We need a double pin-retracting cylinder for our car body welding fixtures. Two locating pins, 62 mm apart, slide out of the front together to hold a panel, then pull back 25 mm so it can be lifted off. Each pin with its holder weighs 1 kg and needs 100 N both ways at 5 bar; plant air can reach 8. Full travel should take no more than half a second. If the air goes while the pins are out, each must still hold 1,000 N pushing it back. The pins mustn't twist more than a quarter of a degree. Expect weld spatter and dust. We'll build about 600 a year.

It has to fit our fixtures. Each pin holder bolts to a flat 3 mm above the ram's axis, with 6.6, 6 H7 and 6.6 mm holes 7, 19.5 and 32 mm from the tip. The top takes two M8 and two 8 H7 holes crosswise on a 35 mm square, front row 15 mm from the front face. Both sides and the rear need seats 4 mm deep: 40 mm wide on the sides, centred 30 mm from the front, and 55 mm at the rear. Each seat has four M6 on 25 x 35 mm with two 6 H7 between them. Air is G1/8. The controller wants "in" and "out and locked" signals at 24 V through a four-pin A-coded M12 plug. Keep it within 210 mm long with the pins in, 140 wide, 55 high and 2.5 kg. A fitter must be able to swap the sensing without taking the mechanism apart.

We mill, turn, grind, laser cut, bend, weld and assemble in house. Outside we have foundries, forges, moulders, platers, heat treaters and the usual catalogue suppliers.

**Design reasoning**

**What the pins ask for**

There are three load cases. Moving, each ram needs 100 N in either direction at 5 bar. Locked, each holds 1,000 N with no air. The awkward case is one ram loaded alone, because anything the two rams share is then pushed sideways.

A piston coupled straight to the rams would have to resist 2,000 N with no pressure behind it. The lock therefore has to be mechanical.

**One piston, between the rams**

Two small cylinders would need two locks and something to keep them in step. One piston driving both rams avoids that. Placed behind the mechanism, its 57 mm of cylinder would stretch the unit from 187.5 to about 245 mm, against 210 allowed. I put it between the rams, where it shares length with their guides.

The linkage below moves the rams at most 1.25 times as fast as the piston, so 2 x 100 N asks for 250 N before friction. A 25 mm bore gives 491 mm² x 0.5 MPa = 245 N, which is too little. A 40 mm bore does not fit in the 37 mm between the ram scrapers. A 32 mm bore gives 402 N on the full face and 363 N on the side with the 10 mm rod. With friction I estimate a need of 350 N, so the margin on the pull is thin.

**A lock that needs no air**

The piston pushes a fork rearward. Two 17 mm links spread from it and swing two bell cranks, and 20 mm links drive the rams forward. The full piston face thus does the outward work.

The cranks have arms of 13 and 16.5 mm, 120° apart, and turn about 95° for the 25 mm stroke. Near the end the toggle links stand straight across the rod. The piston runs on 0.6 mm, about 2° past centre, to a hard stop. A 1,000 N push on a ram then puts about 950 N into its toggle link, but only 2 x 950 x sin 2° = 66 N along the rod, and that presses the fork on to its stop.

A yoke joining both rams to a single toggle has fewer pieces. One loaded ram would then rack it with 1,000 N x 31 mm = 31 N·m, which the ram bushes would have to take. Two cranks keep that moment off the ram bushes.

At rest each short arm's eye reaches 3.5 mm across the centreline. The arms therefore lie 7 mm above and below the middle and pass with 2 mm between them. One lever serves both sides, turned over.

**Keeping the fork and the flats straight**

With one ram loaded, 950 N pushes the fork sideways. Two 11 mm rollers on the cross pin carry this into slots in two guide plates, one in the floor and one in the cover. The nearer roller takes about 670 N. The rear ends of the same slots are the hard stop.

The plates also stop the rams turning. Each ram pin runs on into a slot above and below, with 0.04 mm play at about 20 mm from the axis. A key at the ram's 8 mm surface would allow more than twice the angle for the same play. Slot play and the pin's slip fit together give about 0.1°.

Each ram slides in two lined bushes spanning 49 mm, behind a scraper with a brass ring. The guides' nominal 0.03 mm play lets the pin holder's dowel hole move about ±0.05 mm when out.

**Steel where it rolls, aluminium round it**

Rollers and pins are through-hardened 100Cr6. The guide plates are 16MnCr5, laser cut, case hardened and ground in the slots. Links, levers, fork, rod and rams are 42CrMo4. The eye bushes see up to 1,006 N / (6 x 6 mm) = 28 MPa.

The housing and cover are milled from 6061-T6. A casting would save chips, but its bore, seats and fixture holes would still need machining, and 600 a year is a small number to carry a die. The small round pieces are turned from bar; links and levers are milled, with their seats reamed.

The pivot bushes both carry the levers and locate the guide plates. Their seats therefore hold a position of 0.02 mm, and the ram guides 0.03 mm.

**Air to both ends from one side**

Both G1/8 ports sit on the near side. The upper one feeds the rod side directly. The lower one runs under the bore and up a riser to the front of the piston. At 100 mm/s the piston moves 80 cm³/s, or 6.4 m/s in a 4 mm drilling, so the outside throttles set the speed. The long drilling leaves under 2 mm of wall below it, and its threaded mouth 1.5 mm. The brief's 55 mm of height leaves room to thicken both if the pressure test fails.

A bronze bush seals the rod, and an end cap behind a circlip closes the bore. There is a polyurethane buffer at each end. The rear one is squeezed only 0.1 mm at the hard stop, so it cannot push the toggle back to centre.

**Knowing that it is locked**

A switch on the piston could report "out" before the toggle has passed centre. One inductive unit instead reads a sharp shoulder on the fork, set to switch 0.1 mm past centre. The other reads the near ram pin's collar when the rams are in.

Both units, their holder and the bought head with its M12 plug sit on one side plate and come off together by four screws. No lead crosses a moving joint. The long lead runs in a groove behind the holder, away from the near crank.

**Putting it together**

The lower guide plate, its pivot bushes and the ram bushes go in first, then the rod bush through the bore. The linkage is built on the bench and lowered in whole. The bare rod screws into the fork by a hexagon in its end; the piston, end cap and circlip follow. Rams slide on, their pins drop in from above, and the cover traps them. The cassette and the blanking plate close the sides.

For service, two M6 threads jack the cover off its dowels, and the ram pins lift out by hand.

**Check against the brief**

- Stroke 25 mm, pins 62 mm apart: met.
- 100 N each way at 5 bar: to be tested. The pull has 363 N against an estimated 350 N. Friction must be measured before release; if the need then proves above 363 N, it takes freer seals or a lower linkage ratio, not more pressure.
- 1,000 N per pin without air: to be tested. The calculated bush loads are low, 28 MPa against some 250 at rest, but the pins' bending must be worked out and a proof load must confirm it. Nothing holds the rams part-way.
- 1 kg per pin, and half a second: to be tested together. 30 mm of piston travel at 100 mm/s takes 0.3 s.
- Twist under 0.25°: not yet shown. Nominal play gives about 0.1°; any offset between upper and lower slots adds to it, and the holes for the cover's dowels, which set that offset, need a position tolerance.
- 8 bar: to be pressure tested, chiefly for the thin walls: 1.5 mm under the long drilling's thread, about 1.4 mm between the upper air way and the near ram and between the front M8 hole and the cylinder, and 1.15 mm between the scraper seats and the circlip groove that holds the end cap. That last wall also takes the scrapers' press fit and must be worked out before release.
- Size: met, 187.5 x 125 x 50 mm.
- Mass: met, about 2.1 kg of 2.5.
- Fixture patterns, pin holder, ports and plug: met, with a 35 mm square, 4 mm seats drilled on 25 x 35 mm, ram holes at 7, 19.5 and 32 mm, G1/8 and a four-pin M12.
- Two signals: to be tested. The lock signal has only 0.5 mm of travel between its switching point and the stop, so the holder is set on a gauge. It switches 0.1 mm past centre; the side plate's play and the unit's drift must be shown to stay within that.
- Sensing swapped with the mechanism in place: met.
- Spatter and dust: to be tested in a cell, once the sensing's maker confirms that it stands weld fields.

design.py (build123d, millimetres) builds the pieces and their assembly, and ends with product, the parts list, where each made piece names the folder of its shop programs. Its other words: bodies: what moves as one, the first standing still; joins: how the copies of a body hold; joints: a tree, each at 0 in the pose drawn; loose: taken away before the rest moves; stops: copies that meet at the end of a range; loops: pins that close a linkage; cables: drawn only; order: each copy with the way it comes from, and how far; show: about six seconds of the product at work; stands: false if it is held, hung or bolted down; mounted: what a wall, door or bench holds; bends: pressed aside as the other moves; yearly: how many are made in a year; spec: the ratings, loads, sizes and flows of such a product; drives: what moves each axis; tools: tool points with their payload; tolerances: datums, sizes and fits that matter, by piece. Part 1 of 2:

FILE: design.py
"""Pneumatic double pin-retracting cylinder, bore 32, stroke 25, with toggle lock.

The piston pushes a fork rearward. Two links spread from it and swing two bell cranks, which drive the rams out through two more links.
Two hardened plates, in floor and cover, guide the fork and keep the rams from turning.
x runs along the rams from the rear face, y across from the middle, z up from the underside.
"""

import math
from collections import namedtuple

from build123d import *


# A drilled hole: d to depth, then its core drill on to core_depth; mouth is the diameter of the lead-in. Tapped if it has a pitch.
Bore = namedtuple("Bore", "d depth core core_depth mouth pitch", defaults=[0])
DRILL_POINT = 140
ON_BASE = (Align.CENTER, Align.CENTER, Align.MIN)
HANGING = (Align.CENTER, Align.CENTER, Align.MAX)
SIDES = (1, -1)  # far, near

# Housing
LENGTH, WIDTH, HEIGHT = 139, 99, 50
MID = HEIGHT / 2
EDGE = 0.3  # broken edges
SEAT_DEPTH, SEAT_R = 4, 0.5
SIDE_SEAT_X, SIDE_SEAT_W, REAR_SEAT_W = 109, 40, 55
MOUNT_ALONG, MOUNT_ACROSS = 25, 35  # fixture pattern on each seat: four M6, two 6 H7 between them
MOUNT_THREAD = Bore(6, 12, 5, 14, 6.6, 1)
MOUNT_DOWEL = Bore(6, 7.5, 5.8, 8.2, 6.4)
TOP_SQUARE, TOP_FROM_FRONT = 35, 15  # fixture pattern on the top: two M8, two 8 H7
TOP_X = LENGTH - TOP_FROM_FRONT
TOP_THREADS = [(TOP_X, -TOP_SQUARE / 2), (TOP_X - TOP_SQUARE, TOP_SQUARE / 2)]
TOP_DOWELS = [(x, -y) for x, y in TOP_THREADS]
TOP_THREAD = Bore(8, 12, 6.8, 14, 8.6, 1.25)
TOP_DOWEL = Bore(8, 11, 7.8, 11.7, 8.6)

# Cover and its bed
BED_REAR, BED_FRONT, COVER_T, COVER_GAP = 7.5, 80.5, 8, 0.1
BED_Z, BED_R, COVER_LEAD = HEIGHT - COVER_T, 0.5, 0.4
LAND_W, LAND_Z, LAND_R = 37, 46.5, 3.5  # land round the upper rear threads
REAR_ROW = 13.5
INNER_Y = 15
OUTER_SCREWS, INNER_SCREWS = [(REAR_ROW, 25), (72, 43.5)], [(63.5, INNER_Y), (58.5, -INNER_Y)]
COVER_SCREWS = [(x, s * y) for x, y in OUTER_SCREWS for s in SIDES] + INNER_SCREWS
COVER_THREAD = Bore(5, 14.5, 4.2, 16.5, 5.6, 0.8)
COVER_CLEAR_D, COVER_SINK_D, COVER_SINK, COVER_SINK_MOUTH = 5.5, 10, 5.3, 10.3
DOWEL_D, DOWEL_L, DOWEL_MOUTH, DOWEL_SUNK = 5, 16, 5.4, 0.3
DOWEL_TIGHT, DOWEL_SLIP = 0.02, 0.02  # reamed under in the housing and over in the cover; the dowels locate, the screws' grip carries
REAR_DOWEL, FRONT_DOWEL = (REAR_ROW, 6), (70.5, -INNER_Y)
REAR_DOWEL_HOLE = Bore(DOWEL_D - DOWEL_TIGHT, 12.6, 4.8, 13.3, DOWEL_MOUTH)
FRONT_DOWEL_HOLE = Bore(DOWEL_D - DOWEL_TIGHT, 8.1, 4.8, 8.8, DOWEL_MOUTH)
JACK_HOLES = [(REAR_ROW, -INNER_Y), (73.5, INNER_Y)]  # M6, to jack the cover off its dowels
JACK_THREAD = Bore(6, COVER_T + 2, 5, COVER_T + 4, 6.5, 1)

# Linkage chamber, open to both sides
FLOOR_Z = 8
CHAMBER_REAR, CHAMBER_FRONT, CHAMBER_R, CHAMBER_CORNER_R = 20, 64, 5.5, 2
RIB_TIP, RIB_R = 53.5, 6.5  # ribs for the inner cover screws
CHANNEL_W, CHANNEL_FRONT = 19, 74.5  # the fork's way between them
RAM_WAY_INNER, RAM_WAY_OUTER, RAM_WAY_FRONT = 23.2, 37.3, 77.5  # the ram pins' ways outside them
PIVOT_X, PIVOT_Y = 41.5, 15.5
PIVOTS = [(PIVOT_X, s * PIVOT_Y) for s in SIDES]
PIVOT_D, PIVOT_BUSH_D, PIVOT_BUSH_L, PIVOT_FLANGE_D, PIVOT_MOUTH = 8, 10, 9.5, 15, 10.5
BUSH_WALL = 1  # each flanged bush's seat is chamfered by as much

# Guide plates: each lies in a pocket, located and held by the two pivot bushes that are pressed through it
POCKET_DEPTH, POCKET_REAR_W, POCKET_SHOULDER_X, NOTCH_X, NOTCH_R, TONGUE_W, TONGUE_FRONT = 4, 26, 38, 52, 6, 17.6, 68.5
GUIDE_T, GUIDE_GAP, GUIDE_PLAY, RAM_SLOT_PLAY = 4.8, 0.3, 0.02, 0.04  # the gap round the plate, the play of the rollers and of the ram pins in its slots
POCKET_FLOOR = MID - FLOOR_Z + POCKET_DEPTH  # from the middle
GUIDE_FACE = POCKET_FLOOR - GUIDE_T
TRACK_W, TRACK_DEPTH = 10, 1.4  # in the pockets' floors, for the cross pin's head and clip
OVERRUN = 0.6  # the slots run on so far where they are no stop

# Rams
RAM_Y, RAM_D, RAM_PLAY, RAM_STROKE = 31, 16, 0.05, 25  # 0.02 of the play is taken up by chrome
RAM_TIP = 187.5
FLAT_ABOVE_AXIS, FLAT_L = 3, 40
PIN_HOLE_FROM_TIP, PIN_HOLE_PITCH = 7, 12.5  # locating pin holder: two M6 clearance holes, 6 H7 between them
PIN_SCREW_D, PIN_DOWEL_D = 6.6, 6
TIP_CHAMFER, TAIL_CHAMFER, ROOT_R = 0.5, 1.8, 0.5
TAIL_L, TAIL_FACE_D, TAIL_FACE_AT = 5.5, 9, 7  # behind the ram pin; the spot face for its collar, above the axis
RAM_CLEAR_D, RAM_BUSH_D = 16.5, 18
REAR_BUSH_X, REAR_BUSH_L, FRONT_BUSH_L, FRONT_FLANGE_D = 85, 15, 17, 24
SCRAPER_D, SCRAPER_L, SCRAPER_TIGHT, SCRAPER_PLAY = 25, 5, 0.1, 0.1
FLANGE_X = LENGTH - SCRAPER_L - BUSH_WALL
LEAD_IN = 0.5

# Toggle: at rest the short arm points REST_ANGLE from +x on the far lever
# The rams move at most 1.25 times as fast as the piston; locked, 1000 N on a ram is 950 N in its toggle link.
SHORT_ARM, LONG_ARM, ARM_ANGLE, REST_ANGLE, TOGGLE_PITCH, LINK_PITCH = 13, 16.5, 120, 268.5, 17, 20
PISTON_STROKE = 30  # to the hard stop, 0.6 or 2 degrees past dead centre
PIN_D, PIN_PLAY, PIN_SEAT_D, PIN_CHAMFER, PRESS = 6, 0.01, 5.97, 0.4, 0.03  # link pins and cross pin are pressed into their seats
EYE_R, EYE_BUSH_D, LINK_T, LINK_WAIST = 6, 8, 6, 8
HUB_R, ARM_T, LEVER_FILLET = 7, 12, 6
STAGGER = 7  # the far short arm lies so far above the middle, the near one below it, so that they pass each other
SLOT_W, SLOT_CLEAR = 6.2, 6.5  # every link's slot: its width, and its floor from the pin
KNEE_SLANT, CRANK_SLANT, FORK_SLANT = 20, 30, 25  # the floors lean away from the links
COLLAR_D, LEVER_FLOAT = 12, 0.2
THRUST = GUIDE_FACE - BUSH_WALL - LEVER_FLOAT  # the lever's boss and the pivot's collar, from the middle
PIVOT_SUNK, PIVOT_CHAMFER = 0.4, 0.8
RELIEF_R, RELIEF_D = 0.5, 7.5  # grinding reliefs beside the collar
RELIEFS = (-THRUST - RELIEF_R, RELIEF_R - ARM_T / 2)
RAM_COLLAR_D, RAM_PIN_FLOAT = 8, 0.2  # the ram pin is a slip fit, shut in by its collar under the upper plate
FORK_W, FORK_H, FORK_NOSE_R, FORK_SHOULDER, FORK_FRONT, FORK_R = 16, 28, 5.5, 3, 15.5, 3.5  # from the cross pin
ROLLER_D, ROLLER_T, ROLLER_FLOAT = 11, 6, 0.05  # the rollers take the toggle's side load when one ram alone is loaded
ROLLER_AT = (FORK_H + ROLLER_T) / 2 + ROLLER_FLOAT
ROLLER_END = ROLLER_AT + ROLLER_T / 2 + ROLLER_FLOAT
PIN_HEAD_D, PIN_HEAD_H, HEAD_RELIEF_D, PIN_TIP = 9, 1.8, 5.6, 1.2
CLIP_GROOVE_D, CLIP_GROOVE_W, CLIP_D, CLIP_T = 4, 0.8, 9, 0.7  # DIN 6799, size 4


def polar(radius, angle, about=(0, 0)):
    return about[0] + radius * math.cos(math.radians(angle)), about[1] + radius * math.sin(math.radians(angle))


def heading(a, b):
    return math.degrees(math.atan2(b[1] - a[1], b[0] - a[0]))


KNEE = polar(SHORT_ARM, REST_ANGLE, PIVOTS[0])
CRANK = polar(LONG_ARM, REST_ANGLE - ARM_ANGLE, PIVOTS[0])
CROSS = (KNEE[0] + math.sqrt(TOGGLE_PITCH**2 - KNEE[1] ** 2), 0)
WRIST = (CRANK[0] + math.sqrt(LINK_PITCH**2 - (CRANK[1] - RAM_Y) ** 2), RAM_Y)
RAM_L = RAM_TIP - WRIST[0]  # from the ram pin to the tip
DEAD_CENTRE = PIVOT_X - math.sqrt(SHORT_ARM**2 - (TOGGLE_PITCH - PIVOT_Y) ** 2)  # x of the cross pin
TRACK_ENDS = (CROSS[0] - PISTON_STROKE, CROSS[0] + OVERRUN)  # the rear end of the rollers' slots is the toggle's hard stop
RAM_SLOT_ENDS = (WRIST[0] - 2 * OVERRUN, WRIST[0] + RAM_STROKE + OVERRUN)
GUIDE_SLOTS = [(TRACK_ENDS, 0, ROLLER_D + GUIDE_PLAY), *[(RAM_SLOT_ENDS, s * RAM_Y, PIN_D - PIN_PLAY + RAM_SLOT_PLAY) for s in SIDES]]  # ends, y, width

# Cylinder
BORE_D, BORE_FLOOR = 32, 82
BORE_RELIEF_D, BORE_RELIEF, BORE_RAMPS = 33, (122.4, 126.6), (1.4, 0.9)  # the piston's seal passes the riser's holes untouched
CAP_SEAT_D, CAP_CONE_X, CAP_CONE_ANGLE = 33, 131, 30
CAP_CONE_L = (CAP_SEAT_D - BORE_D) / 2 / math.tan(math.radians(CAP_CONE_ANGLE))
CAP_CLIP_X, CAP_CLIP_T, CAP_GROOVE_W, CAP_GROOVE_D = 134.7, 1.2, 1.3, 34.7  # DIN 472, 33 x 1.2
CAP_FACE, CAP_PLAY, CAP_END_PLAY, CAP_RING_AT = 126.5, 0.05, 0.2, 1.5  # the end play lets the circlip in
RING_CORD, RING_GROOVE_W, RING_GROOVE_DEPTH = 1.5, 2, 1.2  # static O-rings, squeezed 20 %
ROD_D, ROD_PLAY, ROD_STUD_L, ROD_RELIEF_D, ROD_RELIEF_W, ROD_LEAD = 10, 0.05, 7.5, 4.6, 1.5, 1.5
FORK_THREAD = Bore(6, 9, 5, 10.5, 6.6, 1)  # for the rod's stud
ROD_KEY, ROD_KEY_DEPTH, ROD_PILOT_D, ROD_PILOT_DEPTH, ROD_MOUTH = 6, 3.5, 5.9, 4.5, 7  # a hexagon key screws the bare rod into the fork
ROD_THREAD = Bore(5, 15, 4.2, 17.5, 5.4, 0.8)  # for the piston's screw
GLAND_D, GLAND_FLANGE_D, GLAND_FLANGE_T, GLAND_PRESS_L, GLAND_PILOT_D, GLAND_RING_AT = 18, 22, 1.7, 3.5, 17.9, 1.2
GLAND_L = BORE_FLOOR - CHANNEL_FRONT + GLAND_FLANGE_T
ROD_SEAL_D, ROD_SEAL_L, ROD_SEAL_GROOVE_W, GLAND_LIP_D, GLAND_LIP_T = 14, 2.8, 3.2, 12, 1.2
BUFFER_D, BUFFER_BORE, BUFFER_T, BUFFER_SUNK = 20, 12, 4, 1.5
BUFFER_SQUEEZE = 0.1  # the rear buffer touches just before the hard stop, so that it cannot push the toggle back to dead centre
BUFFER_LIP_D, UNDERCUT_D, UNDERCUT_W = 19, 20.2, 0.8
PULL_BOSS_D, PULL_BOSS_H, PULL_THREAD = 10, 3, Bore(4, 6, 3.3, 7.2, 4.4, 0.7)  # to draw the end cap by
PISTON_D, PISTON_PILOT, PISTON_CLEAR_D, PISTON_END_GAP, RECESS_D = 31.6, 9, 5.5, 0.5, 22.6  # the recess goes over the rod bush's flange
RECESS = GLAND_FLANGE_T - PISTON_END_GAP - BUFFER_SQUEEZE + BUFFER_T - BUFFER_SUNK
HUB_RING_AT, HUB_GROOVE_W, HUB_GROOVE_D = 6, 1.4, 11.6  # an O-ring 9.5 x 1 on the rod shuts the way along the screw
BAND_AT, BAND_W, BAND_GROOVE_W, BAND_ROOT_D = 1.2, 2.5, 2.65, 29
SEAL_AT, SEAL_W, SEAL_GROOVE_W, SEAL_ROOT_D = 5, 3, 3.3, 24
PISTON_X = BORE_FLOOR + PISTON_END_GAP + PISTON_STROKE
PISTON_L = CAP_FACE - BUFFER_T + BUFFER_SUNK - PISTON_X
ROD_X = CROSS[0] + FORK_FRONT
ROD_L = PISTON_X + PISTON_PILOT - ROD_X

# Air: the upper port feeds the rod side, the lower one the front of the piston
PORT_X, UPPER_PORT_Z, LOWER_PORT_Z = 81.5, 34.5, 8
PORT = Bore(9.73, 7.5, 8.8, 9.2, 10.5, 0.907)  # G1/8, ISO 228
PORT_FACE_D, PORT_FACE_DEPTH = 15, 0.5
PORT_FLOOR_Y = -WIDTH / 2 + PORT_FACE_DEPTH + PORT.core_depth
WAY_D = 4
LONG_WAY_Z, LONG_WAY = 4, Bore(5, 12, 4.2, 50, 5.4, 0.8)  # under the bore
CROSS_WAYS = [((BORE_FLOOR, PORT_FLOOR_Y, 36.7), (BORE_FLOOR, -7, 36.7)), ((83.3, PORT_FLOOR_Y, 6.7), (89.6, 1, LONG_WAY_Z))]  # from, to
RISER_X, RISER_MOUTH = 124.5, 4.4
RISER_DEPTH = 45.5
TOP_PLUG_L, TOP_PLUG_SUNK, PLUG_SPREAD = 4.5, 0.3, 0.02  # a pull-type expander, which needs no shoulder
FRONT_PLUG_L, FRONT_PLUG_SUNK = 5, 5  # a set screw in thread sealant, beyond the circlip's groove
FILM_D, FILM_T = 18, 0.2

# Side plates and sensor cassette
PLATE_X, PLATE_L, PLATE_H, PLATE_T, PLATE_R, PLATE_EDGE = 36.5, 62, 49, 3, 0.6, 0.4
PLATE_PITCH_X, PLATE_PITCH_Z = 50, 40
PLATE_CLEAR_D, PLATE_SINK_D = 4.5, 8.2
PLATE_THREAD = Bore(4, 10.5, 3.3, 13, 4.4, 0.7)
PLATE_SCREW_X = [PLATE_X + s * PLATE_PITCH_X / 2 for s in SIDES]
HEAD_SCREW_X, HEAD_SCREW_D = 39.5, 5
HEAD_X, HEAD_W, HEAD_TOP, HEAD_SPLIT, HEAD_BOTTOM, HEAD_R = 43.5, 18, 48, 16.5, 1.5, 0.7
HEAD_SINK_D, HEAD_SINK = 9.5, 3.5
WINDOW_Z, WINDOW_H, WINDOW_T, LENS_W, LENS_RISE, LENS_LOBE, LAMP_PITCH = 37.5, 12, 1.5, 13.5, 2, 0.3, 4
DIMPLE_D, DIMPLE_DEPTH, DIMPLE_PITCH = 1.2, 0.2, 15
CATCH_W, CATCH_H, CATCH_T = 2, 1, 1.5  # the plug block's swivel catch, in a rebate of the head
PLUG_Z, PLUG_MOUTH_X, PLUG_D, PLUG_THREAD_L = 9, 18, 12, 8  # M12 x 1, A-coded, IEC 61076-2-101
LID_RIM, LID_T = 1.2, 1.5
DUST_CAP_D, DUST_CAP_TAPER, DUST_CAP_L, DUST_CAP_RIM_D, DUST_CAP_T = 14.2, 0.5, 11.5, 17, 0.8
PAD_AT, PAD_L, PAD_H, PAD_T, PAD_R = (42.5, MID), 21, 31, 3, 2  # x, z; inside the sensor plate, for its threads and the holder
LEAD_AT, LEAD_HOLE_D, LEAD_D, LEAD_BEND = (47.5, 21.3), 9, 1.4, 4.5  # x, z; the hole passes the sensing units
SENSOR_L, SENSOR_W, SENSOR_T, SENSOR_R, SENSOR_GAP, SENSOR_Z = 13, 7, 4, 2, 1, 36.2
SENSOR_TIP, SENSOR_SCREW_AT, SENSOR_LEAD_AT = 3, 4.5, 8.6  # from the coil's middle
SENSOR_CLEAR_D, SENSOR_SINK_D, SENSOR_SINK, SENSOR_THREAD = 2.2, 4, 2.1, Bore(2, 4.8, 1.6, 5.5, 2.3, 0.4)
LOCK_SIGNAL, IN_SIGNAL = 0.1, 1  # the fork's shoulder reaches one coil so far past dead centre; the other lies so far behind the ram pin
SENSORS = [(DEAD_CENTRE - LOCK_SIGNAL + FORK_SHOULDER, -FORK_W / 2 - SENSOR_GAP, -1),  # out and locked: x and y of the coil, and the way its body lies
           (WRIST[0] - IN_SIGNAL, -RAM_Y - RAM_COLLAR_D / 2 - SENSOR_GAP, 1)]  # rams in
HOLDER_Y = -WIDTH / 2 + PAD_T
HOLDER_T, HOLDER_R, LEG_X, LEG_W, LEG_BOTTOM = 3, 5.5, 37.5, 10, 9.5
POST_L, POST_W, SEAT_W, LIP_H = 7, 9, 7.1, 1  # the lips clock the sensing units
HOLDER_SCREWS, HOLDER_SCREW_D, HOLDER_CLEAR_D, HOLDER_SETTING = [(LEG_X, 13), (LEG_X, SENSOR_Z)], 3, 3.4, 1.2  # x, z; slots to set the lock signal
LEAD_WAY_W, LEAD_WAY_DEPTH = 2, 2  # a groove in the holder's back shuts the long lead in against the pad, clear of the near crank


# Outlines, as corners (x, y, radius), and sections, as corners (radius, z)

def housing_outline():
    """Plan of the body with its three seats, counterclockwise."""
    w, rear = WIDTH / 2, REAR_SEAT_W / 2
    a, b, floor = SIDE_SEAT_X - SIDE_SEAT_W / 2, SIDE_SEAT_X + SIDE_SEAT_W / 2, w - SEAT_DEPTH
    near = [(SEAT_DEPTH, -rear, SEAT_R), (EDGE, -rear, 0), (0, -rear - EDGE, 0), (0, EDGE - w, 0), (EDGE, -w, 0),
            (a - EDGE, -w, 0), (a, EDGE - w, 0), (a, -floor, SEAT_R), (b, -floor, SEAT_R), (b, EDGE - w, 0), (b + EDGE, -w, 0),
            (LENGTH - EDGE, -w, 0), (LENGTH, EDGE - w, 0)]
    return near + [(x, -y, r) for x, y, r in reversed(near)]


def land_outline(gap=0):
    """The land behind the chamber, from the near side to the far side; with a gap, the cover's pocket over it."""
    w, root = LAND_W / 2 + gap, BED_REAR + gap
    near = [(root, -w - 2 * LAND_R, 0), (root, -w, LAND_R - gap), (CHAMBER_REAR + gap, -w, LAND_R + gap)]
    return near + [(x, -y, r) for x, y, r in reversed(near)]


def chamber_front(past):
    """Front wall of the chamber, from the near side to the far side."""
    near = [(CHAMBER_FRONT, -WIDTH / 2 - past, 0), (CHAMBER_FRONT, -RAM_WAY_OUTER, CHAMBER_CORNER_R), (RAM_WAY_FRONT, -RAM_WAY_OUTER, CHAMBER_R), (RAM_WAY_FRONT, -RAM_WAY_INNER, CHAMBER_R),
            (RIB_TIP, -RAM_WAY_INNER, RIB_R), (RIB_TIP, -CHANNEL_W / 2, RIB_R), (CHANNEL_FRONT, -CHANNEL_W / 2, CHAMBER_R)]
    return near + [(x, -y, r) for x, y, r in reversed(near)]


def guide_pocket():
    """A guide plate's pocket, counterclockwise from its rear wall: a tongue under the fork and a prong under each ram."""
    near = [(CHAMBER_REAR, -POCKET_REAR_W / 2, CHAMBER_R), (POCKET_SHOULDER_X, -RAM_WAY_OUTER, CHAMBER_R), (RAM_WAY_FRONT, -RAM_WAY_OUTER, CHAMBER_R), (RAM_WAY_FRONT, -RAM_WAY_INNER, CHAMBER_R),
            (NOTCH_X, -RAM_WAY_INNER, NOTCH_R), (NOTCH_X, -TONGUE_W / 2, NOTCH_R), (TONGUE_FRONT, -TONGUE_W / 2, CHAMBER_R)]
    return near + [(x, -y, r) for x, y, r in reversed(near)]


def holder_outline():
    """A bar under both posts and a leg for the lower screw, with a gusset over the lead's groove, clockwise."""
    rear, front = sorted(x + way * POST_L for x, _, way in SENSORS)
    top, foot, a, b = SENSOR_Z + POST_W / 2, SENSOR_Z - POST_W / 2, LEG_X - LEG_W / 2, LEG_X + LEG_W / 2
    corners = [(front, top, 0), (rear, top, 0), (rear, foot, 0), (a, foot - (a - rear), HOLDER_R), (a, LEG_BOTTOM, PAD_R), (b, LEG_BOTTOM, PAD_R), (b, foot, HOLDER_R), (front, foot, 0)]
    return [(*on_holder(x, z), r) for x, z, r in corners]


def rounded(corners):
    """A closed outline with its corners rounded."""
    with BuildSketch() as outline:
        with BuildLine():
            Polyline([corner[:2] for corner in corners], close=True)
        make_face()
        for x, y, radius in corners:
            if radius:
                fillet(outline.vertices().sort_by_distance((x, y, 0))[0], radius)
    return outline.sketch


def turned(section):
    """A section turned about z."""
    with BuildPart() as part:
        with BuildSketch(Plane.XZ):
            with BuildLine():
                Polyline(section, close=True)
            make_face()
        revolve(axis=Axis.Z)
    return part.part


def point_length(d):
    return d / 2 / math.tan(math.radians(DRILL_POINT / 2))


def drilled(hole, flat=False):
    """What a Bore takes away, below z = 0."""
    r, core, lead = hole.d / 2, hole.core / 2, (hole.mouth - hole.d) / 2
    tip = hole.core_depth + (0 if flat else point_length(hole.core))
    return turned([(0, 0), (r + lead, 0), (r, -lead), (r, -hole.depth), (core, -hole.depth), (core, -hole.core_depth), (0, -tip)])


def pin_hole(d, thickness):
    """A hole through a piece that lies evenly about z = 0, with a lead-in at both ends."""
    r, face = d / 2, thickness / 2
    return turned([(0, -face), (r + EDGE, -face), (r, EDGE - face), (r, face - EDGE), (r + EDGE, face), (0, face)])


def facing(at, outward):
    """The place of a hole or screw on a face."""
    return Plane(at, z_dir=outward).location


def mount_holes(spacing):
    """(along the seat, z) of the holes of one fixture pattern: its threads for (-1, 1), its dowels for (0,)."""
    return [(k * MOUNT_ALONG / 2, MID + s * MOUNT_ACROSS / 2) for s in SIDES for k in spacing[::s]]


def seat_places(spacing):
    holes = mount_holes(spacing)
    return [facing((SEAT_DEPTH, u, z), (-1, 0, 0)) for u, z in holes] + [facing((SIDE_SEAT_X + u, s * (WIDTH / 2 - SEAT_DEPTH), z), (0, s, 0)) for s in SIDES for u, z in holes]


def plate_screw_places(z, proud=0):
    return [facing((x, s * (WIDTH / 2 + proud), z), (0, s, 0)) for s in SIDES for x in PLATE_SCREW_X]


def slot(ends, y, width):
    with BuildSketch() as outline:
        with Locations((sum(ends) / 2, y)):
            SlotCenterToCenter(ends[1] - ends[0], width)
    return outline.sketch


def guide_outline():
    with BuildSketch() as outline:
        add(rounded(guide_pocket()))
        offset(amount=-GUIDE_GAP)
    return outline.sketch


def pivot_seat(wall):
    """Seat of a pivot bush through a wall, from the pocket's floor at z = 0 downward."""
    r, lead = PIVOT_BUSH_D / 2, (PIVOT_MOUTH - PIVOT_BUSH_D) / 2
    return turned([(0, 0), (r + EDGE, 0), (r, -EDGE), (r, lead - wall), (r + lead, -wall), (0, -wall)])


def air_way(depth, mouth=0):
    """A plain drilling below z = 0; it starts clear of a face that it enters aslant."""
    r, lead = WAY_D / 2, (mouth - WAY_D) / 2
    start = [(0, 0), (r + lead, 0), (r, -lead)] if mouth else [(0, 1), (r, 1)]
    return turned(start + [(r, -depth), (0, -depth - point_length(WAY_D))])


def arm_outline(length, angle):
    """The hub, one eye and the flanks between them."""
    flank, eye = math.degrees(math.acos((HUB_R - EYE_R) / length)), polar(length, angle)
    with BuildSketch() as outline:
        with BuildLine():
            Line(polar(HUB_R, angle - flank), polar(EYE_R, angle - flank, eye))
            ThreePointArc(*[polar(EYE_R, angle + k * flank, eye) for k in (-1, 0, 1)])
            Line(polar(EYE_R, angle + flank, eye), polar(HUB_R, angle + flank))
            ThreePointArc(*[polar(HUB_R, angle + turn) for turn in (flank, 180, -flank)])
        make_face()
    return outline.sketch


def lever_outline():
    """Both arms; the long one lies along +x."""
    with BuildSketch() as outline:
        add([arm_outline(LONG_ARM, 0), arm_outline(SHORT_ARM, ARM_ANGLE)])
        fillet(outline.vertices().sort_by_distance((*polar(HUB_R + 1, ARM_ANGLE / 2), 0))[0], LEVER_FILLET)
    return outline.sketch


def slot_floor(pin, way, reach):
    """Floor of a link's slot that opens toward the angle way, with the open side on its left."""
    foot = polar(-SLOT_CLEAR, way, pin)
    return [(*polar(reach, way + turn, foot), 0) for turn in (90, -90)]


def link_slot(pin, way, level):
    """What that slot takes away, evenly about z = level."""
    with BuildPart() as cut:
        with Locations(Location((*polar(-SLOT_CLEAR, way, pin), level), (0, 0, way))):
            Box(LINK_PITCH, 2 * LINK_PITCH, SLOT_W, align=(Align.MIN, Align.CENTER, Align.CENTER))
    return cut.part


LEVER_SLOTS = [((LONG_ARM, 0), -CRANK_SLANT, 0), (polar(SHORT_ARM, ARM_ANGLE), ARM_ANGLE + KNEE_SLANT, STAGGER)]  # pin, way, level
FORK_SLOTS = [((0, 0), 180 - s * FORK_SLANT, s * STAGGER) for s in SIDES]


def fork_outline():
    """A round nose, and a sharp shoulder on each side; the sensing unit reads the near one."""
    with BuildSketch() as outline:
        with Locations(((FORK_FRONT - FORK_NOSE_R) / 2, 0)):
            Rectangle(FORK_FRONT + FORK_NOSE_R, FORK_W)
        fillet(outline.vertices().group_by(Axis.X)[-1], FORK_R)
        with Locations(*[(FORK_SHOULDER - FORK_W / 2, s * (FORK_NOSE_R + FORK_W / 2)) for s in SIDES]):
            RectangleRounded(FORK_W, FORK_W, FORK_R, mode=Mode.SUBTRACT)
        fillet(outline.vertices().group_by(Axis.X)[0], FORK_NOSE_R - 1)
    return outline.sketch


def link_outline(pitch):
    """Two eyes and a waist, which clears the lever's hub."""
    half, waist = pitch / 2, LINK_WAIST / 2
    hollow = (half**2 + waist**2 - EYE_R**2) / (2 * (EYE_R - waist))
    x, y = polar(EYE_R, heading((0, 0), (half, waist + hollow)))
    with BuildSketch() as outline:
        with BuildLine():
            ThreePointArc((x, y), (-EYE_R, 0), (x, -y))
            ThreePointArc((x, -y), (half, -waist), (pitch - x, -y))
            ThreePointArc((pitch - x, -y), (pitch + EYE_R, 0), (pitch - x, y))
            ThreePointArc((pitch - x, y), (half, waist), (x, y))
        make_face()
    return outline.sketch


def chamfered(d, low, high, edge):
    """Section of a plain pin."""
    r = d / 2
    return [(0, low), (r - edge, low), (r, low + edge), (r, high - edge), (r - edge, high), (0, high)]


def groove(r, root, at, width):
    """Section of a groove, in rising z."""
    return [(r, at), (root, at), (root, at + width), (r, at + width)]


def buffer_seat(face=0):
    """Section of an undercut recess, from its floor out to the face. The buffer snaps in behind the lip."""
    floor, lip = face + BUFFER_SUNK, face + BUFFER_SUNK - UNDERCUT_W
    return [(UNDERCUT_D / 2, floor), (UNDERCUT_D / 2, lip), (BUFFER_LIP_D / 2, lip), (BUFFER_LIP_D / 2, face)]


def bore_relief():
    """Section of the groove at the riser, with a ramp at each end."""
    (rear, front), bore, relief = BORE_RELIEF, BORE_D / 2, BORE_RELIEF_D / 2
    return [(bore, rear - BORE_RAMPS[0]), (relief, rear), (relief, front), (bore, front + BORE_RAMPS[1])]


# Made pieces

def make_housing():
    w = WIDTH / 2
    with BuildPart() as housing:
        extrude(rounded(housing_outline()), HEIGHT, dir=(0, 0, 1))
        with Locations((BED_REAR, 0, LAND_Z)):
            Box(BED_FRONT - BED_REAR, WIDTH, COVER_T, align=(Align.MIN, Align.CENTER, Align.MIN), mode=Mode.SUBTRACT)
        levels = housing.edges().group_by(Axis.Z)
        chamfer(levels[0] + levels[-1], EDGE)
        # bed of the cover, round the land
        bed = [(BED_REAR, -w, 0), *land_outline(), (BED_REAR, w, 0), (BED_FRONT, w, 0), (BED_FRONT, -w, 0)]
        extrude(Pos(Z=BED_Z) * rounded(bed), LAND_Z - BED_Z, dir=(0, 0, 1), mode=Mode.SUBTRACT)
        fillet(housing.edges().filter_by(Axis.Y).sort_by_distance((BED_FRONT, 0, BED_Z))[0], BED_R)
        # chamber, the guide plate's pocket and the pivot seats
        chamber = [(CHAMBER_REAR, -w, 0), *chamber_front(0), (CHAMBER_REAR, w, 0)]
        extrude(Pos(Z=FLOOR_Z) * rounded(chamber), BED_Z - FLOOR_Z, dir=(0, 0, 1), mode=Mode.SUBTRACT)
        floor = MID - POCKET_FLOOR
        extrude(Pos(Z=floor) * rounded(guide_pocket()), POCKET_DEPTH, dir=(0, 0, 1), mode=Mode.SUBTRACT)
        extrude(Pos(Z=floor) * slot(TRACK_ENDS, 0, TRACK_W), -TRACK_DEPTH, mode=Mode.SUBTRACT)
        with Locations(*[(x, y, floor) for x, y in PIVOTS]):
            add(pivot_seat(floor), mode=Mode.SUBTRACT)
        # holes from above
        for hole, z, spots in ((REAR_DOWEL_HOLE, LAND_Z, [REAR_DOWEL]), (FRONT_DOWEL_HOLE, BED_Z, [FRONT_DOWEL]),
                               (COVER_THREAD, BED_Z, COVER_SCREWS), (TOP_THREAD, HEIGHT, TOP_THREADS), (TOP_DOWEL, HEIGHT, TOP_DOWELS)):
            with Locations(*[(x, y, z) for x, y in spots]):
                add(drilled(hole), mode=Mode.SUBTRACT)
        # fixture patterns and plate screws
        for hole, places in ((MOUNT_THREAD, seat_places((-1, 1))), (MOUNT_DOWEL, seat_places((0,))), (PLATE_THREAD, plate_screw_places(MID - PLATE_PITCH_Z / 2))):
            with Locations(*places):
                add(drilled(hole), mode=Mode.SUBTRACT)
        # cylinder bore with the seats of end cap and rod bush
        bore, seat, gland = BORE_D / 2, CAP_SEAT_D / 2, GLAND_D / 2
        with Locations(facing((0, 0, MID), (1, 0, 0))):
            add(turned([(0, CHANNEL_FRONT - CHAMBER_R), (gland, CHANNEL_FRONT - CHAMBER_R), (gland, BORE_FLOOR - LEAD_IN), (gland + LEAD_IN, BORE_FLOOR), (bore, BORE_FLOOR),
                        *bore_relief(), (bore, CAP_CONE_X), (seat, CAP_CONE_X + CAP_CONE_L), *groove(seat, CAP_GROOVE_D / 2, CAP_CLIP_X, CAP_GROOVE_W),
                        (seat, LENGTH - LEAD_IN), (seat + LEAD_IN, LENGTH), (0, LENGTH)]), mode=Mode.SUBTRACT)
        # ram guides
        clear, bush, scraper = RAM_CLEAR_D / 2, RAM_BUSH_D / 2, SCRAPER_D / 2
        with Locations(*[facing((0, s * RAM_Y, MID), (1, 0, 0)) for s in SIDES]):
            add(turned([(0, RIB_TIP), (clear, RIB_TIP), (clear, REAR_BUSH_X), (bush, REAR_BUSH_X), (bush, FLANGE_X - BUSH_WALL), (bush + BUSH_WALL, FLANGE_X),
                        (scraper, FLANGE_X), (scraper, LENGTH - EDGE), (scraper + EDGE, LENGTH), (0, LENGTH)]), mode=Mode.SUBTRACT)
        # ports and air ways
        with Locations(*[facing((PORT_X, PORT_FACE_DEPTH - w, z), (0, -1, 0)) for z in (UPPER_PORT_Z, LOWER_PORT_Z)]):
            Cylinder(PORT_FACE_D / 2, PORT_FACE_DEPTH, align=ON_BASE, mode=Mode.SUBTRACT)
            add(drilled(PORT, flat=True), mode=Mode.SUBTRACT)
        for start, end in CROSS_WAYS:
            with Locations(facing(start, Vector(start) - Vector(end))):
                add(air_way(math.dist(start, end)), mode=Mode.SUBTRACT)
        with Locations((RISER_X, 0, HEIGHT)):
            add(air_way(RISER_DEPTH, RISER_MOUTH), mode=Mode.SUBTRACT)
        with Locations(facing((LENGTH, 0, LONG_WAY_Z), (1, 0, 0))):
            add(drilled(LONG_WAY), mode=Mode.SUBTRACT)
    return housing.part


def make_cover():
    """In the housing's x and y; its underside is z = 0."""
    rear, front = BED_REAR + COVER_GAP, BED_FRONT - COVER_GAP
    with BuildPart() as cover:
        with Locations((rear, 0, 0)):
            Box(front - rear, WIDTH, COVER_T, align=(Align.MIN, Align.CENTER, Align.MIN))
        chamfer(cover.edges().group_by(Axis.Z)[-1], EDGE)
        chamfer(cover.edges().group_by(Axis.Z)[0], COVER_LEAD)
        pocket = land_outline(COVER_GAP)
        ends = [(0, y, 0) for _, y, _ in (pocket[-1], pocket[0])]
        extrude(rounded(pocket + ends), LAND_Z - BED_Z + COVER_GAP, dir=(0, 0, 1), mode=Mode.SUBTRACT)
        extrude(rounded(guide_pocket()), POCKET_DEPTH, dir=(0, 0, 1), mode=Mode.SUBTRACT)
        extrude(Pos(Z=POCKET_DEPTH) * slot(TRACK_ENDS, 0, TRACK_W), TRACK_DEPTH, mode=Mode.SUBTRACT)
        with Locations(*[facing((x, y, POCKET_DEPTH), (0, 0, -1)) for x, y in PIVOTS]):
            add(pivot_seat(COVER_T - POCKET_DEPTH), mode=Mode.SUBTRACT)
        with Locations(*[(x, y, COVER_T) for x, y in COVER_SCREWS]):
            CounterBoreHole(COVER_CLEAR_D / 2, COVER_SINK_D / 2, COVER_SINK)
            CounterSinkHole(COVER_CLEAR_D / 2, COVER_SINK_MOUTH / 2, counter_sink_angle=90)
        with Locations((*REAR_DOWEL, COVER_T), (*FRONT_DOWEL, COVER_T)):
            CounterSinkHole((DOWEL_D + DOWEL_SLIP) / 2, DOWEL_MOUTH / 2, counter_sink_angle=90)
        with Locations(*[(x, y, COVER_T) for x, y in JACK_HOLES]):
            add(drilled(JACK_THREAD), mode=Mode.SUBTRACT)
        with Locations(*plate_screw_places(MID + PLATE_PITCH_Z / 2 - BED_Z)):
            add(drilled(PLATE_THREAD), mode=Mode.SUBTRACT)
    return cover.part


def make_guide_plate():
    """In the housing's x and y; the face toward the linkage is up. The three slots are ground."""
    with BuildPart() as plate:
        with BuildSketch():
            add(guide_outline())
            for ends, y, width in GUIDE_SLOTS:
                add(slot(ends, y, width), mode=Mode.SUBTRACT)
        extrude(amount=GUIDE_T)
        chamfer([edge for wire in plate.faces().sort_by(Axis.Z)[-1].inner_wires() for edge in wire.edges()], EDGE)
        with Locations(*[(x, y, GUIDE_T) for x, y in PIVOTS]):
            CounterSinkHole(PIVOT_BUSH_D / 2, PIVOT_BUSH_D / 2 + BUSH_WALL, counter_sink_angle=90)
    return plate.part


def make_blanking_plate():
    """Its outer face is up."""
    with BuildPart() as plate:
        with BuildSketch():
            RectangleRounded(PLATE_L, PLATE_H, PLATE_R)
        extrude(amount=PLATE_T)
        chamfer(plate.edges().group_by(Axis.Z)[-1], PLATE_EDGE)
        with Locations((0, 0, PLATE_T)):
            with GridLocations(PLATE_PITCH_X, PLATE_PITCH_Z, 2, 2):
                CounterSinkHole(PLATE_CLEAR_D / 2, PLATE_SINK_D / 2, counter_sink_angle=90)
    return plate.part


def on_plate(x, z):
    return x - PLATE_X, z - MID


def pad_outline():
    with BuildSketch() as outline:
        with Locations(on_plate(*PAD_AT)):
            RectangleRounded(PAD_L, PAD_H, PAD_R)
    return outline.sketch


def make_sensor_plate():
    """The head covers all four further holes."""
    with BuildPart() as plate:
        add(make_blanking_plate())
        extrude(pad_outline(), -PAD_T)
        with Locations(on_plate(HEAD_SCREW_X, MID)):
            Hole(HEAD_SCREW_D / 2)
        with Locations(on_plate(*LEAD_AT)):
            Hole(LEAD_HOLE_D / 2)
        with Locations(*[on_plate(x, z) for x, z in HOLDER_SCREWS]):
            Hole(HOLDER_SCREW_D / 2)
    return plate.part


def make_ram():
    """Along x, from the ram pin."""
    r = (RAM_D - RAM_PLAY) / 2
    with BuildPart() as ram:
        with BuildSketch():
            Polygon((-TAIL_L, 0), (RAM_L, 0), (RAM_L, r - TIP_CHAMFER), (RAM_L - TIP_CHAMFER, r), (TAIL_CHAMFER - TAIL_L, r), (-TAIL_L, r - TAIL_CHAMFER), align=None)
        revolve(axis=Axis.X)
        # the flat for the locating pin's holder, and the link's slot
        with BuildSketch(Plane.XZ):
            with Locations((RAM_L, FLAT_ABOVE_AXIS + RAM_D / 2)):
                RectangleRounded(2 * FLAT_L, RAM_D, ROOT_R)
            with Locations((-TAIL_L, 0)):
                RectangleRounded(2 * (TAIL_L + SLOT_CLEAR), SLOT_W, ROOT_R)
                Rectangle(*[(SLOT_W + 2 * LEAD_IN) / math.sqrt(2)] * 2, rotation=45)  # the slot's lead-in
        extrude(amount=RAM_D, both=True, mode=Mode.SUBTRACT)
        for k, d in enumerate((PIN_SCREW_D, PIN_DOWEL_D, PIN_SCREW_D)):
            with Locations((RAM_L - PIN_HOLE_FROM_TIP - k * PIN_HOLE_PITCH, 0, FLAT_ABOVE_AXIS)):
                CounterSinkHole(d / 2, d / 2 + EDGE, counter_sink_angle=90)
        with Locations((0, 0, TAIL_FACE_AT)):
            Cylinder(TAIL_FACE_D / 2, RAM_D, align=ON_BASE, mode=Mode.SUBTRACT)
            CounterSinkHole(PIN_D / 2, PIN_D / 2 + EDGE, counter_sink_angle=90)
    return ram.part


def make_piston():
    """Along z, from its rear face."""
    r, seat, clear, floor = PISTON_D / 2, ROD_D / 2, PISTON_CLEAR_D / 2, RECESS + BUFFER_SUNK
    with BuildPart() as piston:
        with BuildSketch(Plane.XZ):
            Polygon(*buffer_seat(RECESS), (RECESS_D / 2, RECESS), (RECESS_D / 2, 0), (r - LEAD_IN, 0), (r, LEAD_IN),
                    *groove(r, BAND_ROOT_D / 2, BAND_AT, BAND_GROOVE_W), *groove(r, SEAL_ROOT_D / 2, SEAL_AT, SEAL_GROOVE_W),
                    (r, PISTON_L - LEAD_IN), (r - LEAD_IN, PISTON_L), (clear, PISTON_L), (clear, PISTON_PILOT), (seat, PISTON_PILOT),
                    *groove(seat, HUB_GROOVE_D / 2, HUB_RING_AT, HUB_GROOVE_W)[::-1], (seat, floor + EDGE), (seat + EDGE, floor), align=None)
        revolve(axis=Axis.Z)
    return piston.part


def make_piston_rod():
    """Along z, from the shoulder that meets the fork."""
    r, stud, relief, pilot = (ROD_D - ROD_PLAY) / 2, FORK_THREAD.d / 2, ROD_RELIEF_D / 2, ROD_PILOT_D / 2
    with BuildPart() as rod:
        with BuildSketch(Plane.XZ):
            Polygon((0, -ROD_STUD_L), (relief, -ROD_STUD_L), (stud, stud - relief - ROD_STUD_L), (stud, -ROD_RELIEF_W), (relief, -ROD_RELIEF_W), (relief, 0),
                    (r - LEAD_IN, 0), (r, ROD_LEAD), (r, ROD_L - ROD_LEAD), (r - LEAD_IN, ROD_L), (ROD_MOUTH / 2, ROD_L), (pilot, ROD_L + pilot - ROD_MOUTH / 2),
                    (pilot, ROD_L - ROD_PILOT_DEPTH), (0, ROD_L - ROD_PILOT_DEPTH - point_length(ROD_PILOT_D)), align=None)
        revolve(axis=Axis.Z)
        with Locations((0, 0, ROD_L)):
            add(drilled(ROD_THREAD), mode=Mode.SUBTRACT)
            add(hex_socket(ROD_KEY, ROD_KEY_DEPTH), mode=Mode.SUBTRACT)
    return rod.part


def make_rod_bush():
    """Along z, from its rear end. A pilot carries the O-ring in; the seat behind the flange is the press fit."""
    pilot, seat, flange, bore = GLAND_PILOT_D / 2, (GLAND_D + PRESS) / 2, GLAND_FLANGE_D / 2, ROD_D / 2
    shoulder, lip = GLAND_L - GLAND_FLANGE_T, GLAND_L - GLAND_LIP_T
    with BuildPart() as bush:
        with BuildSketch(Plane.XZ):
            Polygon((bore + EDGE, 0), (pilot - LEAD_IN, 0), (pilot, LEAD_IN), *groove(pilot, GLAND_D / 2 - RING_GROOVE_DEPTH, GLAND_RING_AT, RING_GROOVE_W),
                    (pilot, shoulder - GLAND_PRESS_L - LEAD_IN), (seat, shoulder - GLAND_PRESS_L), (seat, shoulder), (flange, shoulder), (flange, GLAND_L - EDGE), (flange - EDGE, GLAND_L),
                    (GLAND_LIP_D / 2, GLAND_L), (GLAND_LIP_D / 2, lip), (ROD_SEAL_D / 2, lip), (ROD_SEAL_D / 2, lip - ROD_SEAL_GROOVE_W), (bore, lip - ROD_SEAL_GROOVE_W), (bore, EDGE), align=None)
        revolve(axis=Axis.Z)
    return bush.part


def make_end_cap():
    """Along z, from its inner face. The air holds it against the circlip; its cone keeps it from going in too far."""
    spigot, flange, length = (BORE_D - CAP_PLAY) / 2, (CAP_SEAT_D - CAP_PLAY) / 2, CAP_CLIP_X - CAP_FACE
    cone, boss, top = CAP_CONE_X - CAP_FACE + CAP_END_PLAY, PULL_BOSS_D / 2, length + PULL_BOSS_H
    with BuildPart() as cap:
        with BuildSketch(Plane.XZ):
            Polygon((0, BUFFER_SUNK), *buffer_seat(), (spigot - LEAD_IN, 0), (spigot, LEAD_IN), *groove(spigot, BORE_D / 2 - RING_GROOVE_DEPTH, CAP_RING_AT, RING_GROOVE_W),
                    (spigot, cone), (flange, cone + CAP_CONE_L), (flange, length), (boss, length), (boss, top - EDGE), (boss - EDGE, top), (0, top), align=None)
        revolve(axis=Axis.Z)
        with Locations((0, 0, top)):
            add(drilled(PULL_THREAD), mode=Mode.SUBTRACT)
    return cap.part


def make_fork():
    """About the cross pin, which stands along z. The upper slot opens to the far side, the lower one to the near side."""
    with BuildPart() as fork:
        extrude(fork_outline(), FORK_H / 2, both=True)
        for pin, way, level in FORK_SLOTS:
            add(link_slot(pin, way, level), mode=Mode.SUBTRACT)
        add(pin_hole(PIN_SEAT_D, FORK_H), mode=Mode.SUBTRACT)
        with Locations(facing((FORK_FRONT, 0, 0), (1, 0, 0))):
            add(drilled(FORK_THREAD), mode=Mode.SUBTRACT)
    return fork.part


def make_lever():
    """About its pivot, with the long arm evenly about z = 0. The short arm lies higher; the near lever is the same piece turned over."""
    shelf, half = STAGGER - ARM_T / 2, ARM_T / 2
    with BuildPart() as lever:
        extrude(arm_outline(LONG_ARM, 0), half, both=True)
        extrude(Pos(Z=STAGGER) * arm_outline(SHORT_ARM, ARM_ANGLE), half, both=True)
        extrude(Pos(Z=shelf) * lever_outline(), half - shelf, dir=(0, 0, 1))
        Cylinder(COLLAR_D / 2, THRUST, align=ON_BASE)
        with Locations((0, 0, (THRUST - half) / 2)):
            add(pin_hole(PIVOT_D, THRUST + half), mode=Mode.SUBTRACT)
        for pin, way, level in LEVER_SLOTS:
            add(link_slot(pin, way, level), mode=Mode.SUBTRACT)
            with Locations((*pin, level)):
                add(pin_hole(PIN_SEAT_D, ARM_T), mode=Mode.SUBTRACT)
    return lever.part


def make_link(pitch=LINK_PITCH):
    """From the long arm to the ram. Its chamfered rim leads it into the slots."""
    with BuildPart() as link:
        extrude(link_outline(pitch), LINK_T / 2, both=True)
        chamfer(link.edges().filter_by(Plane.XY), LEAD_IN)
        with Locations((0, 0), (pitch, 0)):
            add(pin_hole(EYE_BUSH_D, LINK_T), mode=Mode.SUBTRACT)
    return link.part


def make_toggle_link():
    """From the fork to the short arm."""
    return make_link(TOGGLE_PITCH)


def pivot_pin_section():
    """From the collar's end: journal, collar, the lever's press seat, journal. z = 0 is the long arm's middle."""
    journal, seat, collar, end, face = (PIVOT_D - PIN_PLAY) / 2, (PIVOT_D + PRESS) / 2, COLLAR_D / 2, MID - PIVOT_SUNK, ARM_T / 2
    return [(0, -end), (journal - PIVOT_CHAMFER, -end), (journal, PIVOT_CHAMFER - end), (journal, -THRUST), (collar, -THRUST), (collar, -face), (seat, -face),
            (seat, THRUST - 2 * LEAD_IN), (journal, THRUST - LEAD_IN), (journal, end - PIVOT_CHAMFER), (journal - PIVOT_CHAMFER, end), (0, end)]


def link_pin_section():
    return chamfered(PIN_D - PIN_PLAY, -ARM_T / 2, ARM_T / 2, PIN_CHAMFER)


def ram_pin_section():
    """z = 0 is the ram's axis. Both ends run in the guide plates' slots."""
    r, collar, end, top = (PIN_D - PIN_PLAY) / 2, RAM_COLLAR_D / 2, POCKET_FLOOR - RAM_PIN_FLOAT, GUIDE_FACE - RAM_PIN_FLOAT
    shank = chamfered(2 * r, -end, end, PIN_CHAMFER)
    return [*shank[:3], (r, TAIL_FACE_AT), (collar, TAIL_FACE_AT), (collar, top), (r, top), *shank[3:]]


def cross_pin_section():
    """z = 0 is the fork's middle. The head keeps the lower roller on, a clip the upper one."""
    r, head, foot, tip = (PIN_D - PIN_PLAY) / 2, PIN_HEAD_D / 2, -ROLLER_END - PIN_HEAD_H, ROLLER_END + CLIP_GROOVE_W + PIN_TIP
    return [(0, foot), (head - LEAD_IN, foot), (head, foot + LEAD_IN), (head, -ROLLER_END), (r, -ROLLER_END),
            *groove(r, CLIP_GROOVE_D / 2, ROLLER_END, CLIP_GROOVE_W), (r, tip - PIN_CHAMFER), (r - PIN_CHAMFER, tip), (0, tip)]


def make_pivot_pin():
    with BuildPart() as pin:
        add(turned(pivot_pin_section()))
        with Locations(*[(0, 0, z) for z in RELIEFS]):
            Torus(RELIEF_D / 2 + RELIEF_R, RELIEF_R, mode=Mode.SUBTRACT)
    return pin.part


def make_link_pin():
    return turned(link_pin_section())


def make_ram_pin():
    return turned(ram_pin_section())

def make_cross_pin():
    with BuildPart() as pin:
        add(turned(cross_pin_section()))
        with Locations((0, 0, RELIEF_R - ROLLER_END)):
            Torus(HEAD_RELIEF_D / 2 + RELIEF_R, RELIEF_R, mode=Mode.SUBTRACT)
    return pin.part


def make_guide_roller():
    """About its middle."""
    with BuildPart() as roller:
        Cylinder(ROLLER_D / 2, ROLLER_T)
        chamfer(roller.edges().filter_by(Plane.XY), PIN_CHAMFER)
        add(pin_hole(EYE_BUSH_D, ROLLER_T), mode=Mode.SUBTRACT)
    return roller.part


def on_holder(x, z):
    return x, MID - z


def seat_height(face):
    """Of a post's seat above the pad, for a sensing unit whose face lies at that y."""
    return face - SENSOR_T - HOLDER_Y


def lead_ends(x, face, way):
    """x and z where a lead leaves its sensing unit, and where it enters the head's spigot."""
    return (x + way * SENSOR_LEAD_AT, SENSOR_Z), (LEAD_AT[0] + way * LEAD_D, LEAD_AT[1])


LEAD_WAY = [on_holder(x, z) for x, z in lead_ends(*SENSORS[0])]


def make_sensor_holder():
    """It stands on the pad; its posts carry the sensing units in to the fork and to the near ram pin."""
    with BuildPart() as holder:
        extrude(rounded(holder_outline()), HOLDER_T, dir=(0, 0, 1))
        for x, face, way in SENSORS:
            seat = seat_height(face)
            with Locations(on_holder(x + way * POST_L / 2, SENSOR_Z)):
                Box(POST_L, POST_W, seat + LIP_H, align=ON_BASE)
                with Locations((0, 0, seat)):
                    Box(POST_L, SEAT_W, LIP_H, align=ON_BASE, mode=Mode.SUBTRACT)
            with Locations((*on_holder(x + way * SENSOR_SCREW_AT, SENSOR_Z), seat)):
                add(drilled(SENSOR_THREAD), mode=Mode.SUBTRACT)
        with BuildSketch():
            with Locations(*[on_holder(x, z) for x, z in HOLDER_SCREWS]):
                SlotCenterToCenter(HOLDER_SETTING, HOLDER_CLEAR_D)
        extrude(amount=HOLDER_T, mode=Mode.SUBTRACT)
        with Locations(Location(LEAD_WAY[0], heading(*LEAD_WAY))):
            Box(math.dist(*LEAD_WAY), LEAD_WAY_W, LEAD_WAY_DEPTH, align=(Align.MIN, Align.CENTER, Align.MIN), mode=Mode.SUBTRACT)
    return holder.part


# Bought pieces, to their catalogue sizes

def hex_socket(across, depth):
    with BuildPart() as socket:
        with BuildSketch():
            RegularPolygon(across / 2, 6, major_radius=False)
        extrude(amount=-depth)
    return socket.part


def make_screw(d, length, head, key):
    """head: its section, from the shank to the rim of its top face."""
    top, tip = head[-1][1], 0.1 * d
    with BuildPart() as screw:
        add(turned([(0, -length), (d / 2 - tip, -length), (d / 2, tip - length), *head, (0, top)]))
        with Locations((0, 0, top)):
            add(hex_socket(key, 0.55 * (top - head[0][1])), mode=Mode.SUBTRACT)
    return screw.part


def make_cap_screw(d, length):
    """ISO 4762."""
    head, key = {2: (3.8, 1.5), 5: (8.5, 4)}[d]
    return make_screw(d, length, [(d / 2, 0), (head / 2, 0), (head / 2, 0.9 * d), (0.45 * head, d)], key)


def make_button_screw(d, length):
    """ISO 7380."""
    dome = [(0.5, 0), (0.95, 0), (0.95, 0.08), (0.86, 0.22), (0.66, 0.43), (0.42, 0.55)]
    return make_screw(d, length, [(r * d, z * d) for r, z in dome], {3: 2, 5: 3}[d])


def make_plate_screw():
    """DIN 7991, M4 x 12."""
    return make_screw(4, 12, [(2, -2.1), (3.9, -0.2), (3.9, 0)], 2.5)


def make_set_screw():
    """ISO 4026, M5."""
    with BuildPart() as screw:
        add(turned([(0, -FRONT_PLUG_L), (1.9, -FRONT_PLUG_L), (2.5, 0.6 - FRONT_PLUG_L), (2.5, 0), (0, 0)]))
        add(hex_socket(2.5, 2), mode=Mode.SUBTRACT)
    return screw.part


def make_ring(bore, outside, length):
    with BuildPart() as ring:
        Cylinder(outside / 2, length, align=ON_BASE)
        Hole(bore / 2)
    return ring.part


def make_buffer():
    """Grooves across its face let the air in behind it."""
    with BuildPart() as buffer:
        add(make_ring(BUFFER_BORE, BUFFER_D, BUFFER_T))
        with PolarLocations(BUFFER_D / 2, 4):
            Box(BUFFER_D - BUFFER_BORE + 1, 1.5, 1, align=ON_BASE, mode=Mode.SUBTRACT)
    return buffer.part


def make_composite_bush(bore, length, flange=0):
    """Rolled steel strip lined with bronze and PTFE, sold oversize and drawn as pressed in. A flange seats on z = 0; a plain bush stands there."""
    r, outer, low = bore / 2, bore / 2 + BUSH_WALL, BUSH_WALL - length if flange else 0
    if flange:
        top = [(outer, 0), (flange / 2, 0), (flange / 2, BUSH_WALL), (r + LEAD_IN, BUSH_WALL), (r, BUSH_WALL - LEAD_IN)]
    else:
        top = [(outer, length - 0.6), (outer - 0.2, length), (r + 0.2, length), (r, length - 0.2)]
    with BuildPart() as bush:
        add(turned([(r, low + 0.2), (r + 0.2, low), (outer - 0.2, low), (outer, low + 0.6), *top]))
        with Locations((0, -bore, 0)):
            Box(0.15, 2 * bore, 3 * length, mode=Mode.SUBTRACT)  # the joint
    return bush.part


def make_scraper():
    """A brass scraping ring in a steel case."""
    r, case = (RAM_D - RAM_PLAY + SCRAPER_PLAY) / 2, (SCRAPER_D + SCRAPER_TIGHT) / 2
    return turned([(r + 1, 0), (case - 0.2, 0), (case, 0.6), (case, SCRAPER_L), (r + 2.5, SCRAPER_L), (r + 2, SCRAPER_L - 1), (r + 0.3, SCRAPER_L), (r, SCRAPER_L), (r, SCRAPER_L - 1), (r + 1, 2)])


def make_piston_seal():
    """Double-acting; its free rim stands into the bore."""
    root, rim = SEAL_ROOT_D / 2 - 0.2, BORE_D / 2 + 0.3
    half = [(root, 0.6), (root + 0.8, 0), (root + 2, 0.7), (rim - 1.2, 0), (rim, 0.9)]
    return turned(half + [(r, SEAL_W - z) for r, z in reversed(half)])


def make_guide_band():
    with BuildPart() as band:
        add(make_ring(BAND_ROOT_D, BORE_D - CAP_PLAY, BAND_W))
        with Locations(Location((0, BORE_D / 2, BAND_W / 2), (0, 30, 0))):
            Box(1, 2 * (BORE_D - BAND_ROOT_D), 2 * BAND_W, mode=Mode.SUBTRACT)  # the scarf joint
    return band.part


def make_rod_seal():
    """A U-cup, open to +z; its free lips stand into rod and groove."""
    r, outer = ROD_D / 2, ROD_SEAL_D / 2
    mid = (r + outer) / 2
    return turned([(r + 0.1, 0), (outer - 0.1, 0), (outer + 0.15, ROD_SEAL_L - 0.4), (outer - 0.5, ROD_SEAL_L), (mid, ROD_SEAL_L / 2), (r + 0.5, ROD_SEAL_L), (r - 0.2, ROD_SEAL_L - 0.4)])


def make_o_ring(bore, cord=RING_CORD):
    with BuildPart() as ring:
        Torus((bore + cord) / 2, cord / 2)
    return ring.part


def make_cap_circlip():
    outer, band, lug, gap, hole = CAP_GROOVE_D / 2, 3.3, 5.4, 6.5, 2.5
    reach = outer - lug + hole
    lugs = [(s * (gap / 2 + hole), -math.sqrt(reach**2 - (gap / 2 + hole) ** 2)) for s in SIDES]
    with BuildPart() as clip:
        with BuildSketch():
            Circle(outer)
            with Locations((0, -0.2 * band)):
                Circle(outer - 0.8 * band, mode=Mode.SUBTRACT)
            with Locations(*lugs):
                Circle(0.95 * hole)
                Circle(hole / 2, mode=Mode.SUBTRACT)
            Rectangle(gap, 2 * outer, align=(Align.CENTER, Align.MAX), mode=Mode.SUBTRACT)
        extrude(amount=CAP_CLIP_T)
    return clip.part


def make_pin_circlip():
    """An E-clip, open toward -x."""
    with BuildPart() as clip:
        with BuildSketch():
            Circle(CLIP_D / 2)
            Circle(CLIP_GROOVE_D / 2, mode=Mode.SUBTRACT)
            Rectangle(CLIP_D, 0.84 * CLIP_GROOVE_D, align=(Align.MAX, Align.CENTER), mode=Mode.SUBTRACT)
            with PolarLocations(CLIP_GROOVE_D / 2, 2, -60, 240):
                Circle(CLIP_GROOVE_D / 4, mode=Mode.SUBTRACT)
        extrude(amount=CLIP_T)
    return clip.part


def make_pull_dowel():
    """ISO 8735, with an M3 thread to draw it by."""
    with BuildPart() as dowel:
        add(turned(chamfered(DOWEL_D, -DOWEL_L, 0, EDGE)))
        CounterSinkHole(1.5, 1.8, 7, 90)
    return dowel.part


def make_sealing_plug():
    """Its mandrel is drawn into the sleeve, spreads it in the hole and breaks off."""
    with BuildPart() as plug:
        Cylinder((WAY_D + PLUG_SPREAD) / 2, TOP_PLUG_L, align=HANGING)
        Cylinder(0.36 * WAY_D, 1.5, align=HANGING, mode=Mode.SUBTRACT)
        with Locations((0, 0, -0.5)):
            Cylinder(0.2 * WAY_D, 1, align=HANGING)
    return plug.part


def make_port_film():
    with BuildPart() as film:
        Cylinder(FILM_D / 2, FILM_T, align=ON_BASE)
    return film.part


# The sensor head's parts share one frame: the housing's x and z as x and y, and z outward from the plate

def make_sensor_head():
    with BuildPart() as case:
        with Locations((HEAD_X, HEAD_SPLIT, 0)):
            Box(HEAD_W, HEAD_TOP - HEAD_SPLIT, HEAD_W, align=(Align.CENTER, Align.MIN, Align.MIN))
        fillet(case.edges().filter_by(Axis.Z) + case.edges().group_by(Axis.Z)[-1], HEAD_R)
        with BuildSketch(Plane.XY.offset(HEAD_W)):
            with Locations((HEAD_SCREW_X - HEAD_SINK_D / 2, MID)):
                SlotCenterToCenter(HEAD_SINK_D, HEAD_SINK_D)
        extrude(amount=-HEAD_SINK, mode=Mode.SUBTRACT)
        with Locations((HEAD_SCREW_X, MID)):
            Hole(COVER_CLEAR_D / 2)
        with Locations((HEAD_X, WINDOW_Z, HEAD_W)):
            Box(HEAD_W, WINDOW_H, WINDOW_T, align=HANGING, mode=Mode.SUBTRACT)
        with Locations((HEAD_X, WINDOW_Z, HEAD_W - WINDOW_T)):
            Box(LAMP_PITCH, WINDOW_H - 1, 1, align=HANGING, mode=Mode.SUBTRACT)
        with Locations(LEAD_AT):  # the potted spigot grips the leads, enters the plate's hole and clocks the head
            Cylinder(LEAD_HOLE_D / 2 - 0.1, PLATE_T, align=HANGING)
        with Locations((HEAD_X, HEAD_SPLIT, HEAD_W)):
            Box(HEAD_W, CATCH_H, CATCH_T, align=(Align.CENTER, Align.MIN, Align.MAX), mode=Mode.SUBTRACT)
    return case.part
